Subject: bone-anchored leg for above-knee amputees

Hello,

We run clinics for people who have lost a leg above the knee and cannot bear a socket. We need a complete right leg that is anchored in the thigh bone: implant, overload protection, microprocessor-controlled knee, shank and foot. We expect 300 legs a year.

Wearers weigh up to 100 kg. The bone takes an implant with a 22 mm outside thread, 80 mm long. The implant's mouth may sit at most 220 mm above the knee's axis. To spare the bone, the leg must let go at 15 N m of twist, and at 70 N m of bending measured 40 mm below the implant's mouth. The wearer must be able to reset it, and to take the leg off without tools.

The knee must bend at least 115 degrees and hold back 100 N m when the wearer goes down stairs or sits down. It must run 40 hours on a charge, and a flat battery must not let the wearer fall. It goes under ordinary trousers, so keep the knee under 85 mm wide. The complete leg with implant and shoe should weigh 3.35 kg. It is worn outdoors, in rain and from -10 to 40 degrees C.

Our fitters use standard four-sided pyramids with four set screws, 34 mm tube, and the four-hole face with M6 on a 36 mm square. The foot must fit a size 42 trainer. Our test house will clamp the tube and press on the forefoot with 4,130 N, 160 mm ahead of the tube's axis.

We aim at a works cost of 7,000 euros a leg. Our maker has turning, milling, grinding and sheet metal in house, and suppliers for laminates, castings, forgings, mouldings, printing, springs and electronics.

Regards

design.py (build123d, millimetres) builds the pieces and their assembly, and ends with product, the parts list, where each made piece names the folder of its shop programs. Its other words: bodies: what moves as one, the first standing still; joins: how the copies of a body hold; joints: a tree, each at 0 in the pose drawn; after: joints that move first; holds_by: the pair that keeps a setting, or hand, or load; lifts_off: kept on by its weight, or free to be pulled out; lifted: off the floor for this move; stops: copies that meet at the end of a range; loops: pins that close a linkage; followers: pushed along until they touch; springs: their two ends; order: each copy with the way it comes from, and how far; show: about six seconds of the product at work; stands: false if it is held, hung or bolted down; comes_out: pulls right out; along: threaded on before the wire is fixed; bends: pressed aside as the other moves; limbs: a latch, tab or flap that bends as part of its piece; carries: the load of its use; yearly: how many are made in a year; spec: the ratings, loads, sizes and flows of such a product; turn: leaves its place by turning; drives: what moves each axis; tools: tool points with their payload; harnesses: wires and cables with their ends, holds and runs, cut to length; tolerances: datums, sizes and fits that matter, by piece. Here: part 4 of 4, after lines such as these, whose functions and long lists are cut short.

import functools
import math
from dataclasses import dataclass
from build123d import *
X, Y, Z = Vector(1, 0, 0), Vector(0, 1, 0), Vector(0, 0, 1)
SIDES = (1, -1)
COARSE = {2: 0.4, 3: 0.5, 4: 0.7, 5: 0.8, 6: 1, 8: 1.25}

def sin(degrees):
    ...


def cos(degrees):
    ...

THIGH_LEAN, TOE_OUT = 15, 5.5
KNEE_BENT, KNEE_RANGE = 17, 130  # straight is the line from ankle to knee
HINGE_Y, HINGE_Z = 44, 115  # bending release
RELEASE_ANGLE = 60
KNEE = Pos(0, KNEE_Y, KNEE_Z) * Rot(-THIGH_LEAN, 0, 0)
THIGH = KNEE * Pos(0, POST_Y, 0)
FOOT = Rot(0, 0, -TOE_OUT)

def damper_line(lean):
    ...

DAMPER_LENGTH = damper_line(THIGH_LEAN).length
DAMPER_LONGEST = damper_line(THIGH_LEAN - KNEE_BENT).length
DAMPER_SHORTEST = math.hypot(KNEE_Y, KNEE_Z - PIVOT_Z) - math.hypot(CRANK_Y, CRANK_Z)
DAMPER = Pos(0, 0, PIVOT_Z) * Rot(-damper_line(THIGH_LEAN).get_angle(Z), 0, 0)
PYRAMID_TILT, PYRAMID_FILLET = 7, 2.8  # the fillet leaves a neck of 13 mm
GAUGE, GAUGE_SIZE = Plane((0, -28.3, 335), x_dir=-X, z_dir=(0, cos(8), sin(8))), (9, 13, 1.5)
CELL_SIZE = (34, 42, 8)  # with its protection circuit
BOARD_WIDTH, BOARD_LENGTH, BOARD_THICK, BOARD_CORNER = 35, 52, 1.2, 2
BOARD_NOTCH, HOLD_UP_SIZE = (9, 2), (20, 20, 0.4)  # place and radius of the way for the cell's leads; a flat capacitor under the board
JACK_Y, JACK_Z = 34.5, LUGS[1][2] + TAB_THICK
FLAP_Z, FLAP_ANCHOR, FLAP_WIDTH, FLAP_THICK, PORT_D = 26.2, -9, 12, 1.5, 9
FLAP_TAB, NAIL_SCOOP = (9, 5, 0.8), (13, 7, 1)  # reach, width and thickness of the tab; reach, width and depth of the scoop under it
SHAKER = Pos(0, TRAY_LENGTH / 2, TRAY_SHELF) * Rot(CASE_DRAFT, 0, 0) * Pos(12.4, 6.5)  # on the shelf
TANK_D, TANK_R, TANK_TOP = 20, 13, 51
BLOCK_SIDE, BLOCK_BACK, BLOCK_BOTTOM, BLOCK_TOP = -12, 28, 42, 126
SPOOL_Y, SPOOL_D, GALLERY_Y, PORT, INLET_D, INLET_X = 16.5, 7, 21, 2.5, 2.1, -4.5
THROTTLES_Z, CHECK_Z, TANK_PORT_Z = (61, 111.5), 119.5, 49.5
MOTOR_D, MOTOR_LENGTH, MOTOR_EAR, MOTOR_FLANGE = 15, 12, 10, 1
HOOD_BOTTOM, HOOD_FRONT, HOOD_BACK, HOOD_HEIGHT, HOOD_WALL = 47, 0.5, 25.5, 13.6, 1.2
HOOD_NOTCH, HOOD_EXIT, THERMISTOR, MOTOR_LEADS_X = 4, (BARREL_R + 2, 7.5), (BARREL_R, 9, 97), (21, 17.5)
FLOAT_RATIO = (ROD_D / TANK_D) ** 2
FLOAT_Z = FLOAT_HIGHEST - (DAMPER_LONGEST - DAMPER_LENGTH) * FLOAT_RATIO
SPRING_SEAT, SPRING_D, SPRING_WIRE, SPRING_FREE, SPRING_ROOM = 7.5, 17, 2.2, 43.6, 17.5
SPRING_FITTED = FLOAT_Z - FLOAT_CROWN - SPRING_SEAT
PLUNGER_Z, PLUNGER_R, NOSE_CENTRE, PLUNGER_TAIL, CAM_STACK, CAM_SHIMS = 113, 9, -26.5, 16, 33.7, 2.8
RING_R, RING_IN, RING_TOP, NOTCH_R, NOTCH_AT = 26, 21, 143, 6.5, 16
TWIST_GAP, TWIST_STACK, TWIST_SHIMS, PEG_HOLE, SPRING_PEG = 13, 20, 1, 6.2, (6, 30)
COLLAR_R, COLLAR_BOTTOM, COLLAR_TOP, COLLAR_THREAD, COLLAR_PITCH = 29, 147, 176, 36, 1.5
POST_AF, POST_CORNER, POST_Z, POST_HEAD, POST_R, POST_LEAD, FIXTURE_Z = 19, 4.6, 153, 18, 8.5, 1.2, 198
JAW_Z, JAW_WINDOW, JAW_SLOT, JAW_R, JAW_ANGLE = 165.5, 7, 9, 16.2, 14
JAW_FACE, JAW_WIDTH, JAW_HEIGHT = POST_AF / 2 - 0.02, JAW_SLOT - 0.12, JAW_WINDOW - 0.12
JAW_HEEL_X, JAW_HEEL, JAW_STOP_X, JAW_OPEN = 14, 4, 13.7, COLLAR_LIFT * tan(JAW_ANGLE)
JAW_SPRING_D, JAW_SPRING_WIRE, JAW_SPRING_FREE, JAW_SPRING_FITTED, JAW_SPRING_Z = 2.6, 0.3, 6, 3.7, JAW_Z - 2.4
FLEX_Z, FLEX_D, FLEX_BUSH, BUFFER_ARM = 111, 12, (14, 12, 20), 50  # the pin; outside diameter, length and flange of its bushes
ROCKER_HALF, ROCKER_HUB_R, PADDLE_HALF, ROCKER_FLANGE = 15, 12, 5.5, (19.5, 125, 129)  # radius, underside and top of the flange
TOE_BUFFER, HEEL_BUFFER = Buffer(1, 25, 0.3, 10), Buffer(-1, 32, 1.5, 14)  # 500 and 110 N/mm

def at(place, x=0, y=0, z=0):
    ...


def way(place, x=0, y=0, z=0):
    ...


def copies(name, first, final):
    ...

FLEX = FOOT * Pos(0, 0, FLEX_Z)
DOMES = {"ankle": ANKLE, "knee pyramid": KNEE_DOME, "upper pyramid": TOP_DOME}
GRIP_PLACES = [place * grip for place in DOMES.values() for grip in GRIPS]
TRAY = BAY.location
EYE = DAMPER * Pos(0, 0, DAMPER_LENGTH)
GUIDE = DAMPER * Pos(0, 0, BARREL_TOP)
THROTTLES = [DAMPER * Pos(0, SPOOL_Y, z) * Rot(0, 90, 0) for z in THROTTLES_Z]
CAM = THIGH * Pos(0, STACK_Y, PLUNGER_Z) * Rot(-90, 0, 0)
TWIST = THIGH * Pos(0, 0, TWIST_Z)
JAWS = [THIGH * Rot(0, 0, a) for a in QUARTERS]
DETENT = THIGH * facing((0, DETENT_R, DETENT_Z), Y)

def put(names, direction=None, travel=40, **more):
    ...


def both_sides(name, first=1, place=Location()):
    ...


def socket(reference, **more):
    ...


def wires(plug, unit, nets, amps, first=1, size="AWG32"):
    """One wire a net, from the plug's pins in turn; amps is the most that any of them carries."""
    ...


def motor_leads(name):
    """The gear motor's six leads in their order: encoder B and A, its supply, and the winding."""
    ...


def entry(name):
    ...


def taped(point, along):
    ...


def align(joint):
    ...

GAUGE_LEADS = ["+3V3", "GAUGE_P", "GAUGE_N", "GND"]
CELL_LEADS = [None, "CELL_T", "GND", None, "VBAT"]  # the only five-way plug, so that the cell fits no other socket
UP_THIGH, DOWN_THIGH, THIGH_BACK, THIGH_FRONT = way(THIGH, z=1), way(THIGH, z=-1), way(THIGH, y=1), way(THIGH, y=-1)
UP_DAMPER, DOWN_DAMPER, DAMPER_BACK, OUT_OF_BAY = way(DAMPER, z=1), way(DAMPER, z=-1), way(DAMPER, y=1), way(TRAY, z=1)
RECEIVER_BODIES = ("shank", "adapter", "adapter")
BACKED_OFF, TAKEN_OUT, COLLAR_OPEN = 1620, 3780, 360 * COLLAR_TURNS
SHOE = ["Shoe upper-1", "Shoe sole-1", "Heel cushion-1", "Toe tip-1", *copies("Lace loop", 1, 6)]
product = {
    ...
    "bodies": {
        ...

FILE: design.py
        "damper": [*[f"{name}-1" for name in ("Cylinder", "Bottom cap", "Lock nut", "Reservoir spring", "Rod guide", "Guide seal", "Guide bush", "Rod seal", "Wiper", "Relief valve",
                                              "Valve plug", "Fill washer", "Fill screw", "Motor hood", "Oil thermistor")], *copies("Port plug", 1, 5),
                   *copies("Motor screw", 1, 4), *[c for name in ("Pivot bush", "Check valve", "Home pin", "Valve motor", "Hood screw") for c in copies(name, 1, 2)]],
        "rod": ["Piston rod-1", "Piston-1", "Seal energiser-1", "Piston seal-1", "Rod eye-1", *copies("Pivot bush", 3, 4)],
        "reservoir": ["Reservoir piston-1", "Reservoir seal-1"],
        "bending throttle": ["Throttle spool-1", "Motor shaft-1", *copies("Spool seal", 1, 2)],
        "straightening throttle": ["Throttle spool-2", "Motor shaft-2", *copies("Spool seal", 3, 4)],
        "head": ["Knee head-1", *copies("Needle bearing", 1, 2), "Ring magnet-1", "Damper pin-1", "Pin lock screw-1", "Knee pyramid-1", "Pyramid lock screw-2", "Kneecap-1", *copies("Kneecap screw", 1, 2)],
        "adapter": ["Double adapter-1"],
        "lower body": ["Lower body-1", "Pyramid plate-1", *copies("Plate screw", 1, 4), "Hinge shaft-1", "Cam springs-1", "Cam shims-1", "Cam bush-1"],
        "cam plunger": ["Cam plunger-1", "Spring guide-1"],
        "housing": ["Housing-1", "Hinge bracket-1", "Front plate-1", "Notched ring-1", "Twist pad-1", "End shim-1", "Twist washer-1", *copies("Bracket screw", 1, 4), *copies("Side screw", 1, 4),
                    *copies("Front screw", 1, 2), *copies("Adjusting screw", 1, 2)],
        "clamp": ["Clamp body-1", "Twist springs-1", "Spring peg-1", *copies("Jaw spring", 1, 4)],
        "thigh": ["Post-1", "Post screw-1", "Fixture-1"],
        "collar": ["Collar-1", "Ball plunger-1"],
        "detent": ["Plunger ball-1"],
        **{f"jaw {k}": [f"Jaw-{k}"] for k in range(1, 5)},
        **{f"twist plunger {k}": [f"Twist plunger-{k}", f"Twist shims-{k}"] for k in (1, 2)},
        **{f"alignment screw {k}": [f"Alignment screw-{k}"] for k in range(1, 13)},
    },
    "joins": [
        ["Tube-1", "Ankle receiver-1", "glue"], ["Tube-1", "Frame-1", "clamp"], ["Oil thermistor-1", "Cylinder-1", "glue"], ["Sound vent-1", "Rear cover-1", "glue"],
        ["Ring magnet-1", "Knee head-1", "glue"], ["Shell sole-1", "Foot shell-1", "glue"], ["Strain gauge-1", "Frame-1", "glue"], ["Hold-up capacitor-1", "Main board-1", "glue"],
        # These three stick by adhesive tape that is pulled off to change them
        ["Sensor board-1", "Frame-1", "glue"], ["Vibration motor-1", "Carrier-1", "glue"], ["Cell-1", "Carrier-1", "glue"],
        ["Charging flap-1", "Rear cover-1", "snap"], ["Hinge shaft-1", "Lower body-1", "press"], ["Post-1", "Fixture-1", "press"],
        ["Cam bush-1", "Lower body-1", "press"], ["Guide bush-1", "Rod guide-1", "press"], ["Wiper-1", "Rod guide-1", "press"],
        *[[c, "Frame-1", "press"] for name in ("Bumper", "Axis cap") for c in copies(name, 1, 2)],
        *[[c, "Ankle rocker-1", "press"] for c in copies("Ankle bush", 1, 2)],
        *[[c, "Bottom cap-1", "press"] for c in copies("Pivot bush", 1, 2)],
        *[[c, "Rod eye-1", "press"] for c in copies("Pivot bush", 3, 4)],
        *[[c, "Knee head-1", "press"] for c in copies("Needle bearing", 1, 2)],
        *[[c, "Cylinder-1", "press"] for c in (*copies("Check valve", 1, 2), "Relief valve-1", "Valve plug-1", *copies("Port plug", 1, 5))],
    ],
    "joints": [
        # All four set screws lock a pyramid and draw it home; it tilts or lifts off only with them backed off
        *[{"name": name, "type": "ball", "on": on, "moves": moves, "at": at(DOMES[name]), "axis": way(DOMES[name], z=1),
           "range": {"tilt": [-PYRAMID_TILT, PYRAMID_TILT], "lean": [-PYRAMID_TILT, PYRAMID_TILT], "turn": [-2, 2]}, "lifts_off": True, "lifted": moves == "rocker",
           "after": {f"alignment screw {4 * k + i}": BACKED_OFF for i in (1, 2, 3, 4)}, "holds_by": [f"Alignment screw-{4 * k + 1}", pyramid]}
          for k, (name, on, moves, pyramid) in enumerate((("ankle", "shank", "rocker", "Foot adapter-1"), ("knee pyramid", "head", "adapter", "Knee pyramid-1"),
                                                          ("upper pyramid", "adapter", "lower body", "Pyramid plate-1")))],
        {"name": "ankle flex", "type": "hinge", "on": "rocker", "moves": "foot", "at": at(FLEX), "axis": way(FLEX, x=-1), "range": [-HEEL_BUFFER.angle, TOE_BUFFER.angle], "lifted": True,
         "holds_by": ["Heel buffer-1", "Toe spring-1"]},
        # What holds the knee is the oil that this seal shuts in behind a closed throttle, not the seal's friction
        {"name": "knee", "type": "hinge", "on": "shank", "moves": "head", "at": at(KNEE), "axis": [-1, 0, 0], "range": [-KNEE_BENT, KNEE_RANGE - KNEE_BENT], "holds_by": ["Piston seal-1", "Cylinder-1"]},
        {"name": "lower pivot", "type": "hinge", "on": "shank", "moves": "damper", "at": at(DAMPER), "axis": [1, 0, 0], "range": [-0.2, 14.5]},
        {"name": "stroke", "type": "slide", "on": "damper", "moves": "rod", "at": at(GUIDE), "axis": UP_DAMPER,
         "range": [round(DAMPER_SHORTEST - DAMPER_LENGTH - 0.1, 1), round(DAMPER_LONGEST - DAMPER_LENGTH + 0.1, 1)]},
        {"name": "reservoir", "type": "slide", "on": "damper", "moves": "reservoir", "at": at(DAMPER, z=FLOAT_Z), "axis": UP_DAMPER,
         "range": [round((length - DAMPER_LENGTH) * FLOAT_RATIO, 1) for length in (DAMPER_SHORTEST, DAMPER_LONGEST)], "holds_by": "load"},
        *[{"name": name, "type": "hinge", "on": "damper", "moves": name, "at": at(place), "axis": [1, 0, 0], "range": [0, 90]}
          for name, place in zip(("bending throttle", "straightening throttle"), THROTTLES)],
        {"name": "bending release", "type": "hinge", "on": "lower body", "moves": "housing", "at": at(THIGH, 0, HINGE_Y, HINGE_Z), "axis": [-1, 0, 0],
         "range": [0, RELEASE_ANGLE], "holds_by": ["Cam plunger-1", "Front plate-1"]},
        {"name": "cam plunger", "type": "slide", "on": "lower body", "moves": "cam plunger", "at": at(CAM), "axis": THIGH_BACK, "range": [-0.3, 3.8]},
        {"name": "twist release", "type": "hinge", "on": "housing", "moves": "clamp", "at": at(TWIST), "axis": UP_THIGH, "holds_by": ["Twist plunger-1", "Notched ring-1"]},
        *[{"name": f"twist plunger {k}", "type": "slide", "on": "clamp", "moves": f"twist plunger {k}", "at": at(TWIST, s * NOTCH_AT), "axis": [s, 0, 0], "range": [-2.5, 0]}
          for k, s in enumerate(SIDES, 1)],
        {"name": "collar", "type": "screw", "on": "clamp", "moves": "collar", "at": at(THIGH, z=COLLAR_BOTTOM), "axis": UP_THIGH, "pitch": COLLAR_PITCH, "range": [0, COLLAR_OPEN],
         "holds_by": ["Plunger ball-1", "Clamp body-1"]},
        {"name": "detent", "type": "slide", "on": "collar", "moves": "detent", "at": at(DETENT), "axis": THIGH_BACK, "range": [0, 0.8]},
        *[{"name": f"jaw {k}", "type": "slide", "on": "clamp", "moves": f"jaw {k}", "at": at(place, JAW_FACE, 0, JAW_Z + JAW_HEIGHT / 2), "axis": way(place, x=1),
           "range": [round(JAW_STOP_X - JAW_HEEL_X, 1), round(JAW_OPEN + 0.05, 2)]} for k, place in enumerate(JAWS, 1)],
        {"name": "leg off", "type": "slide", "on": "clamp", "moves": "thigh", "at": at(THIGH, z=POST_Z), "axis": UP_THIGH, "range": [0, 35], "comes_out": True,
         "after": {"collar": COLLAR_OPEN}, "holds_by": ["Jaw-1", "Post-1"]},
        *[{"name": f"alignment screw {k + 1}", "type": "screw", "on": RECEIVER_BODIES[k // 4], "moves": f"alignment screw {k + 1}", "at": at(place), "axis": way(place, z=1),
           "pitch": COARSE[8], "range": [0, TAKEN_OUT], "comes_out": True} for k, place in enumerate(GRIP_PLACES)],
    ],
    "loops": [{"between": ["rod", "head"], "at": at(EYE), "axis": [1, 0, 0]}],
    "stops": [{"joint": "knee", "at": -KNEE_BENT, "between": ["Knee head-1", "Bumper-1"]},
              {"joint": "knee", "at": KNEE_RANGE - KNEE_BENT, "between": ["Knee head-1", "Bending stop-1"]},
              *[{"joint": name, "at": angle, "between": [f"Throttle spool-{k}", f"Home pin-{k}"]}
                for k, name in enumerate(("bending throttle", "straightening throttle"), 1) for angle in (0, 90)],
              *[{"joint": "ankle flex", "at": buffer.side * buffer.angle, "between": ["Ankle rocker-1", "Toe spring-1"]} for buffer in (TOE_BUFFER, HEEL_BUFFER)],
              *[{"joint": "bending release", "at": angle, "between": ["Lower body-1", "Hinge bracket-1"]} for angle in (0, RELEASE_ANGLE)],
              {"joint": "collar", "at": COLLAR_OPEN, "between": ["Ball plunger-1", "Clamp body-1"]}],
    "limbs": [{"name": "charging flap", "of": "Charging flap-1", "box": [[-5.5, -7, -2], [FLAP_TAB[0] + 1, 7, 2]], "at": at(TRAY, -5.5, JACK_Y, FLAP_Z + FLAP_THICK), "axis": way(TRAY, y=-1), "range": [0, 110]}],
    "bends": [["Sock-1", "Foot adapter-1"], ["Sock-1", "Ankle rocker-1"]],
    "followers": [{"joint": "cam plunger", "between": ["Cam plunger-1", "Front plate-1"], "toward": -1},
                  *[{"joint": f"twist plunger {k}", "between": [f"Twist plunger-{k}", "Notched ring-1"], "toward": 1} for k in (1, 2)],
                  *[{"joint": f"jaw {k}", "between": [f"Jaw-{k}", "Collar-1"], "toward": 1} for k in range(1, 5)],
                  {"joint": "detent", "between": ["Plunger ball-1", "Clamp body-1"], "toward": -1}],
    "springs": [{"copy": "Reservoir spring-1", "from": ["damper", at(DAMPER, z=SPRING_SEAT)], "to": ["reservoir", at(DAMPER, z=SPRING_SEAT + SPRING_FITTED)]},
                *[{"copy": name, "from": ["rocker", at(FLEX, 0, buffer.side * PADDLE_HALF, -BUFFER_ARM)], "to": ["foot", at(FLEX, 0, buffer.wall, -BUFFER_ARM)]}
                  for name, buffer in (("Toe buffer-1", TOE_BUFFER), ("Heel buffer-1", HEEL_BUFFER))],
                {"copy": "Cam springs-1", "from": ["lower body", at(CAM, z=CAM_STACK)], "to": ["cam plunger", at(CAM)]},
                {"copy": "Twist springs-1", "from": ["twist plunger 2", at(TWIST, -TWIST_STACK / 2)], "to": ["twist plunger 1", at(TWIST, TWIST_STACK / 2)]},
                *[{"copy": f"Jaw spring-{k}", "from": ["clamp", at(place, JAW_HEEL_X - JAW_SPRING_FITTED, 0, JAW_SPRING_Z)], "to": [f"jaw {k}", at(place, JAW_HEEL_X, 0, JAW_SPRING_Z)]}
                  for k, place in enumerate(JAWS, 1)]],
    # The controller moves only the throttles; the wearer's hip swings the knee.
    "drives": [{"joint": name, "by": [f"Valve motor-{k}", f"Motor shaft-{k}"], "rated": 0.02, "peak": 0.05, "speed": 400, "brake": False}
               for k, name in enumerate(("bending throttle", "straightening throttle"), 1)],
    # Rails: +5V, 0.4 A, from the charging socket through fuse F1 and diode D2 to the charger; VBAT, 3.7 V, 0.65 A at most and 29 mA on average,
    # from the protected cell, for motors and regulator; +3V3, 40 mA at most, from the regulator.
    # Throttle motors (0.26 A stalled) and their encoders: bridges U3 and U6 and the processor, at J1 and J2, by the damper harness.
    # Oil thermistor: converter input at J2, by the damper harness. Knee angle sensor: converter input at J3, by the sensor lead.
    # Strain gauge: amplifier U7 at J7, by the gauge lead. Cell and its thermistor: J4. Charging socket: J5. Vibration motor: Q1 at J6. No two of the main board's plugs are alike.
    # There is no stop button. On a flat cell or a fault the controller sets damped bending and free straightening, and the gearing keeps that setting.
    # If the cell is cut off, the hold-up capacitor on VBAT gives the 0.1 A for 0.2 s that shut the bending throttle.
    # The hood is bedded in silicone, and the sensor board's plug is potted with it
    "harnesses": [
        {"name": "Damper harness", "after": "Oil thermistor-1",
         "ends": {"bend": socket("J1", after="@electronics", fitted_in_place=True), "straighten": socket("J2", after="@electronics", fitted_in_place=True),
                  **{f"m{k}": {"on": f"Valve motor-{k}", "by": "lead", "at": at(DAMPER, x, SPOOL_Y - MOTOR_D / 2 * cos(30), z - MOTOR_D / 2 * sin(30)), "out": way(DAMPER, y=-0.6, z=-0.8), "row": [1, 0, 0], "pitch": 0.6}
                     for k, (x, z) in enumerate(zip(MOTOR_LEADS_X, THROTTLES_Z), 1)},
                  "oil": {"on": "Oil thermistor-1", "by": "lead", "at": at(DAMPER, THERMISTOR[0] + 1.3, THERMISTOR[1], THERMISTOR[2] - 2), "out": DOWN_DAMPER, "row": DAMPER_BACK, "pitch": 0.8}},
         "holds": {"fork": {"at": at(DAMPER, MOTOR_LEADS_X[1], HOOD_EXIT[1], 76), "along": DOWN_DAMPER},
                   "exit": {"at": at(DAMPER, *HOOD_EXIT, HOOD_BOTTOM + HOOD_WALL / 2), "along": DOWN_DAMPER},
                   "tank": {"tie": "Cylinder-1", "at": at(DAMPER * Rot(0, 0, 20), TANK_R + 1.8, 0, BLOCK_BOTTOM - 7), "along": DOWN_DAMPER, "after": "Motor hood-1"},
                   "tray": entry("damper")},
         "runs": [["m2", 34, "fork"], ["oil", 21, "fork"], ["fork", 30, "exit"], ["m1", 12, "exit"],
                  {"via": ["exit", 14, "tank", 44, [20, 8, 365], "tray"], "cover": "sleeve"}, ["tray", 15, "bend"], ["tray", 15, "straighten"]],
         "wires": [*wires("bend", "m1", motor_leads("BEND"), 0.26), *wires("straighten", "m2", motor_leads("EXT"), 0.26),
                   *wires("straighten", "oil", ["OIL_T", "GND"], 0.001, first=7)]},
        {"name": "Sensor lead", "after": "@electronics",
         "ends": {"main": socket("J3", fitted_in_place=True), "sensor": {"board": "Sensor board-1", "ref": "J1"}},
         "holds": {"upper": taped([-29.6, -10, 466], -Z), "lower": taped([-28.4, 10, 388], -Z), "tray": entry("sensor")},
         "runs": [["sensor", 32, "upper", 83, "lower", 35, "tray", 12, "main"]],
         "wires": wires("main", "sensor", ["+3V3", "ANGLE", "GND"], 0.01)},
        {"name": "Gauge lead", "after": "Strain gauge-1",
         "ends": {"main": socket("J7", after="@electronics", fitted_in_place=True),
                  "gauge": {"on": "Strain gauge-1", "by": "lead", "at": at(GAUGE.location, 0, GAUGE_SIZE[1] / 2, 0.8), "out": way(GAUGE.location, y=1), "row": [1, 0, 0], "pitch": 1}},
         "holds": {"shin": taped([19.6, -19.5, 357], Vector(0.55, 0.83, 0)), "side": taped([23.1, 4, 357], Y), "tray": entry("gauge")},
         "runs": [["gauge", 32, "shin", 27, "side", 28, "tray", 14, "main"]],
         "wires": wires("main", "gauge", GAUGE_LEADS, 0.002)},
        {"name": "Cell lead", "after": "@board",
         "ends": {"main": socket("J4"),
                  "cell": {"on": "Cell-1", "by": "lead", "at": at(TRAY, BOARD_NOTCH[0], CELL_SIZE[1] / 2, 5), "out": way(TRAY, y=1), "row": way(TRAY, x=1), "pitch": 0.8}},
         "runs": [["cell", 45, at(TRAY, BOARD_NOTCH[0], BOARD_LENGTH / 2 - 0.7, 12), at(TRAY, 7, 18, 18), at(TRAY, 7, 4, 21), "main"]],
         "wires": wires("main", "cell", CELL_LEADS, 0.65, size="AWG30")},
        {"name": "Charging lead", "after": "Charging socket-1",
         "ends": {"main": socket("J5"),
                  "jack": {"on": "Charging socket-1", "by": "solder", "at": at(TRAY, 0, JACK_Y - 3, JACK_Z - 6), "out": way(TRAY, y=-1), "row": way(TRAY, x=1), "pitch": 2}},
         "runs": [["jack", 20, "main"]],
         "wires": wires("main", "jack", ["+5V", "GND"], 0.4, size="AWG30")},
        {"name": "Vibration lead", "after": "Vibration motor-1",
         "ends": {"main": socket("J6"),
                  "motor": {"on": "Vibration motor-1", "by": "lead", "at": at(TRAY * SHAKER, 0, -4, 1.6), "out": way(TRAY, y=-cos(30), z=sin(30)), "row": way(TRAY, x=1), "pitch": 0.8}},
         "runs": [["motor", 19, "main"]],
         "wires": wires("main", "motor", ["VBAT", "SHAKER"], 0.07)},
    ],
    # Every metal thread but those of the collar, the fill screw and the post screw gets thread locker; both releases and the damper's pins are greased.
    "order": [
        put("Toe spring-1"), put("Foot shell-1", Z, 120), put("Shell sole-1", -Z),
        {"group": "rocker", "steps": [
            put("Ankle rocker-1"), *both_sides("Ankle bush", place=FOOT), put("Foot adapter-1", Z), put("Pyramid lock screw-1", way(FOOT, y=1)),
            put("Toe buffer-1", way(FOOT, y=1)), put("Heel buffer-1", way(FOOT, y=-1))]},
        put("@rocker", Z, 90), put("Ankle pin-1", way(FOOT, x=1), 60), *both_sides("Shaft washer", 3, FOOT), *both_sides("Ankle bolt", place=FOOT), put("Sock-1", Z, 70),
        put(SHOE, in_place="tied"),  # one bought trainer, flexed over the foot and laced
        *[{"group": f"spool {k}", "steps": [put(f"Throttle spool-{k}"), put(f"Spool seal-{2 * k - 1}", -X), put(f"Spool seal-{2 * k}", -X)]} for k in (1, 2)],
        {"group": "reservoir", "steps": [put("Reservoir piston-1"), put("Reservoir seal-1", UP_DAMPER)]},
        {"group": "piston", "steps": [put("Piston-1"), put("Seal energiser-1", UP_DAMPER), put("Piston seal-1", UP_DAMPER), put("Piston rod-1", UP_DAMPER)]},
        {"group": "guide", "steps": [put("Rod guide-1"), put("Guide seal-1", DOWN_DAMPER), put("Guide bush-1", DOWN_DAMPER), put("Rod seal-1", UP_DAMPER), put("Wiper-1", UP_DAMPER)]},
        {"group": "eye", "steps": [put("Rod eye-1"), *both_sides("Pivot bush", 3)]},
        {"group": "cap", "steps": [put("Bottom cap-1"), *both_sides("Pivot bush"), put("Lock nut-1", UP_DAMPER)]},
        {"group": "damper", "steps": [
            put("Cylinder-1"), put("Check valve-1", DAMPER_BACK), put(["Check valve-2", "Relief valve-1"], DOWN_DAMPER, 60),
            put(["Valve plug-1", *copies("Port plug", 1, 3)], DAMPER_BACK), put("Port plug-4", DOWN_DAMPER),
            put("Port plug-5", UP_DAMPER), put(copies("Home pin", 1, 2), X), put("@spool 1", X), put("@spool 2", X),
            put("@reservoir", DOWN_DAMPER, 50), put("Reservoir spring-1", DOWN_DAMPER), put("@cap", DOWN_DAMPER),
            put("@piston", UP_DAMPER, 60), put("@guide", UP_DAMPER, 70), put("@eye", UP_DAMPER),
            put("Fill washer-1", -X), put("Fill screw-1", -X),  # oil is filled in under vacuum, then pressed in until the reservoir lifts 5 mm off its stop, with the rod out and at 20 degrees C
            put(["Valve motor-1", "Motor shaft-1"], X), put(["Valve motor-2", "Motor shaft-2"], X), put(copies("Motor screw", 1, 4), X),
            put("Oil thermistor-1", X), put("Motor hood-1", X), put(copies("Hood screw", 1, 2), X)]},
        {"group": "head", "steps": [
            put("Knee head-1"), *both_sides("Needle bearing"), put("Ring magnet-1", -X), put("Knee pyramid-1", UP_THIGH), put("Pyramid lock screw-2", X),
            put("Kneecap-1", THIGH_FRONT), put(copies("Kneecap screw", 1, 2), THIGH_FRONT)]},
        {"group": "board", "steps": [put("Main board-1"), put("Hold-up capacitor-1", way(TRAY, z=-1))]},

        {"group": "electronics", "steps": [
            put("Carrier-1"), put("Cell-1", OUT_OF_BAY), put("@board", OUT_OF_BAY), put(copies("Board screw", 1, 4), OUT_OF_BAY),
            put("Socket nut-1", path=[[12 * v for v in way(TRAY, y=-1)], [30 * v for v in OUT_OF_BAY]]), put("Charging socket-1", OUT_OF_BAY), put("Vibration motor-1", OUT_OF_BAY)]},
        {"group": "knee", "steps": [
            put("Frame-1"), put(copies("Bumper", 1, 2), Z), put("Bending stop-1", Y, 100), put("Stop spacer-1", Y, 100), put("Stop screw-1", Y, 100),
            put("Strain gauge-1", Y, 90), put("Sensor board-1", path=[[8, 0, 0], [0, 90, 0]]), put("@damper", path=[[0, 0, 90], [0, 90, 0]]), put("Pivot pin-1", X, 70), *both_sides("Pivot screw"),
            put("@head", UP_THIGH, 60), put(copies("Thrust washer", 1, 2), Y, 70), put("Main shaft-1", X, 80), *both_sides("Shaft washer"), *both_sides("Shaft screw"), *both_sides("Axis cap"),
            put("Damper pin-1", -X, 70), put("Pin lock screw-1", THIGH_BACK),
            put("@electronics", OUT_OF_BAY, 50), put("Cover gasket-1", OUT_OF_BAY), put("Rear cover-1", OUT_OF_BAY), put(copies("Cover screw", 1, 2), OUT_OF_BAY), put(["Charging flap-1", "Sound vent-1"], OUT_OF_BAY)]},
        {"group": "twist", "steps": [put("Twist plunger-1"), put("Spring peg-1", -X), put("Twist shims-1", -X), put("Twist springs-1", -X), put("Twist shims-2", -X), put("Twist plunger-2", -X)]},
        {"group": "fitting", "steps": [put("Clamp body-1"), put("@twist", DOWN_THIGH), put("Notched ring-1", DOWN_THIGH)]},
        {"group": "lower body", "steps": [
            put("Lower body-1"), put("Cam bush-1", THIGH_FRONT), put("Cam shims-1", THIGH_FRONT, 70), put("Cam springs-1", THIGH_FRONT, 70), put("Cam plunger-1", THIGH_FRONT), put("Spring guide-1", THIGH_BACK, 80),
            put("Pyramid plate-1", DOWN_THIGH), put(copies("Plate screw", 1, 4), DOWN_THIGH)]},
        {"group": "connector", "steps": [
            put("Housing-1"), put("Twist washer-1", DOWN_THIGH), put("@fitting", DOWN_THIGH, 50), put("Twist pad-1", DOWN_THIGH), put("End shim-1", DOWN_THIGH), put("Hinge bracket-1", DOWN_THIGH),
            put(copies("Bracket screw", 1, 4), DOWN_THIGH, 70), put("@lower body", DOWN_THIGH, 60), put("Hinge shaft-1", X, 70),
            put("Front plate-1", THIGH_FRONT), put(copies("Front screw", 1, 2), THIGH_FRONT), *both_sides("Side screw"), *both_sides("Side screw", 3),
            put("Adjusting screw-1", THIGH_BACK), put("Adjusting screw-2", THIGH_FRONT)]},
        {"group": "implant", "steps": [put("Fixture-1"), put("Post-1", DOWN_THIGH), put("Post screw-1", DOWN_THIGH, 100)]},
        {"group": "tube", "steps": [put("Ankle receiver-1"), put("Tube-1", Z)]},
        put("@tube", Z), *align(0), put("@knee", Z, 60), put(copies("Clamp screw", 1, 2), X),
        put("Double adapter-1", UP_THIGH), *align(1), put("@connector", UP_THIGH), *align(2),
        # The wearer pushes the leg onto the post with the collar open; here jaws and collar are fitted round it
        put("@implant", UP_THIGH), *[put(f"{name}-{k}", way(place, x=1)) for k, place in enumerate(JAWS, 1) for name in ("Jaw spring", "Jaw")],
        put("Collar-1", UP_THIGH, 140), put(["Ball plunger-1", "Plunger ball-1"], THIGH_BACK),
    ],
    "show": [*[{"move": {"knee": knee, "ankle flex": ankle, "reservoir": round((damper_line(THIGH_LEAN + knee).length - DAMPER_LENGTH) * FLOAT_RATIO, 1),
                         "bending throttle": bending, "straightening throttle": straightening}, "seconds": seconds}
               for knee, ankle, bending, straightening, seconds in ((-KNEE_BENT, 0, 73, 0, 0.5), (0, -10, 73, 0, 0.4), (-14, 8, 0, 0, 0.4), (43, 0, 0, 35, 0.6),
                                                                    (-KNEE_BENT, 0, 90, 55, 0.6), (100, 5, 73, 0, 1.4), (0, 0, 0, 0, 1))],
             {"move": {"bending release": 35}, "seconds": 0.5},
             {"move": {"bending release": 0}, "seconds": 0.5},
             {"move": {"twist release": 60}, "seconds": 0.4},
             {"move": {"twist release": 0}, "seconds": 0.4},
             {"move": {"collar": COLLAR_OPEN}, "seconds": 0.6},
             {"move": {"leg off": 35}, "seconds": 0.4},
             {"move": {"leg off": 0}, "seconds": 0.4},
             {"move": {"collar": 0}, "seconds": 0.6}],
    "carries": [{"on": ["Fixture-1"], "newtons": 1000}],
    "stands": False,  # it hangs on the wearer's thigh bone
    "tools": [{"on": "Fixture-1", "at": at(THIGH, z=FIXTURE_Z), "payload_kg": 100}],
    "spec": {"grams": 3350,
             "volts": 3.7, "run_hours": 40,
             "mates": [["Lower body-1", "holes 36"]],
             "loads": [{"in": "Cylinder-1", "bar": 220}, {"joint": "knee", "newton_metres": 100}],
             "flows": [{"of": "oil", "bar": 220, "in": at(DAMPER, INLET_X, 7.5, z), "out": at(DAMPER, z=TANK_PORT_Z), "open": {name: 0}, "shut": {name: 90}, "bore": 2}
                       for name, z in zip(("bending throttle", "straightening throttle"), THROTTLES_Z)]},
}
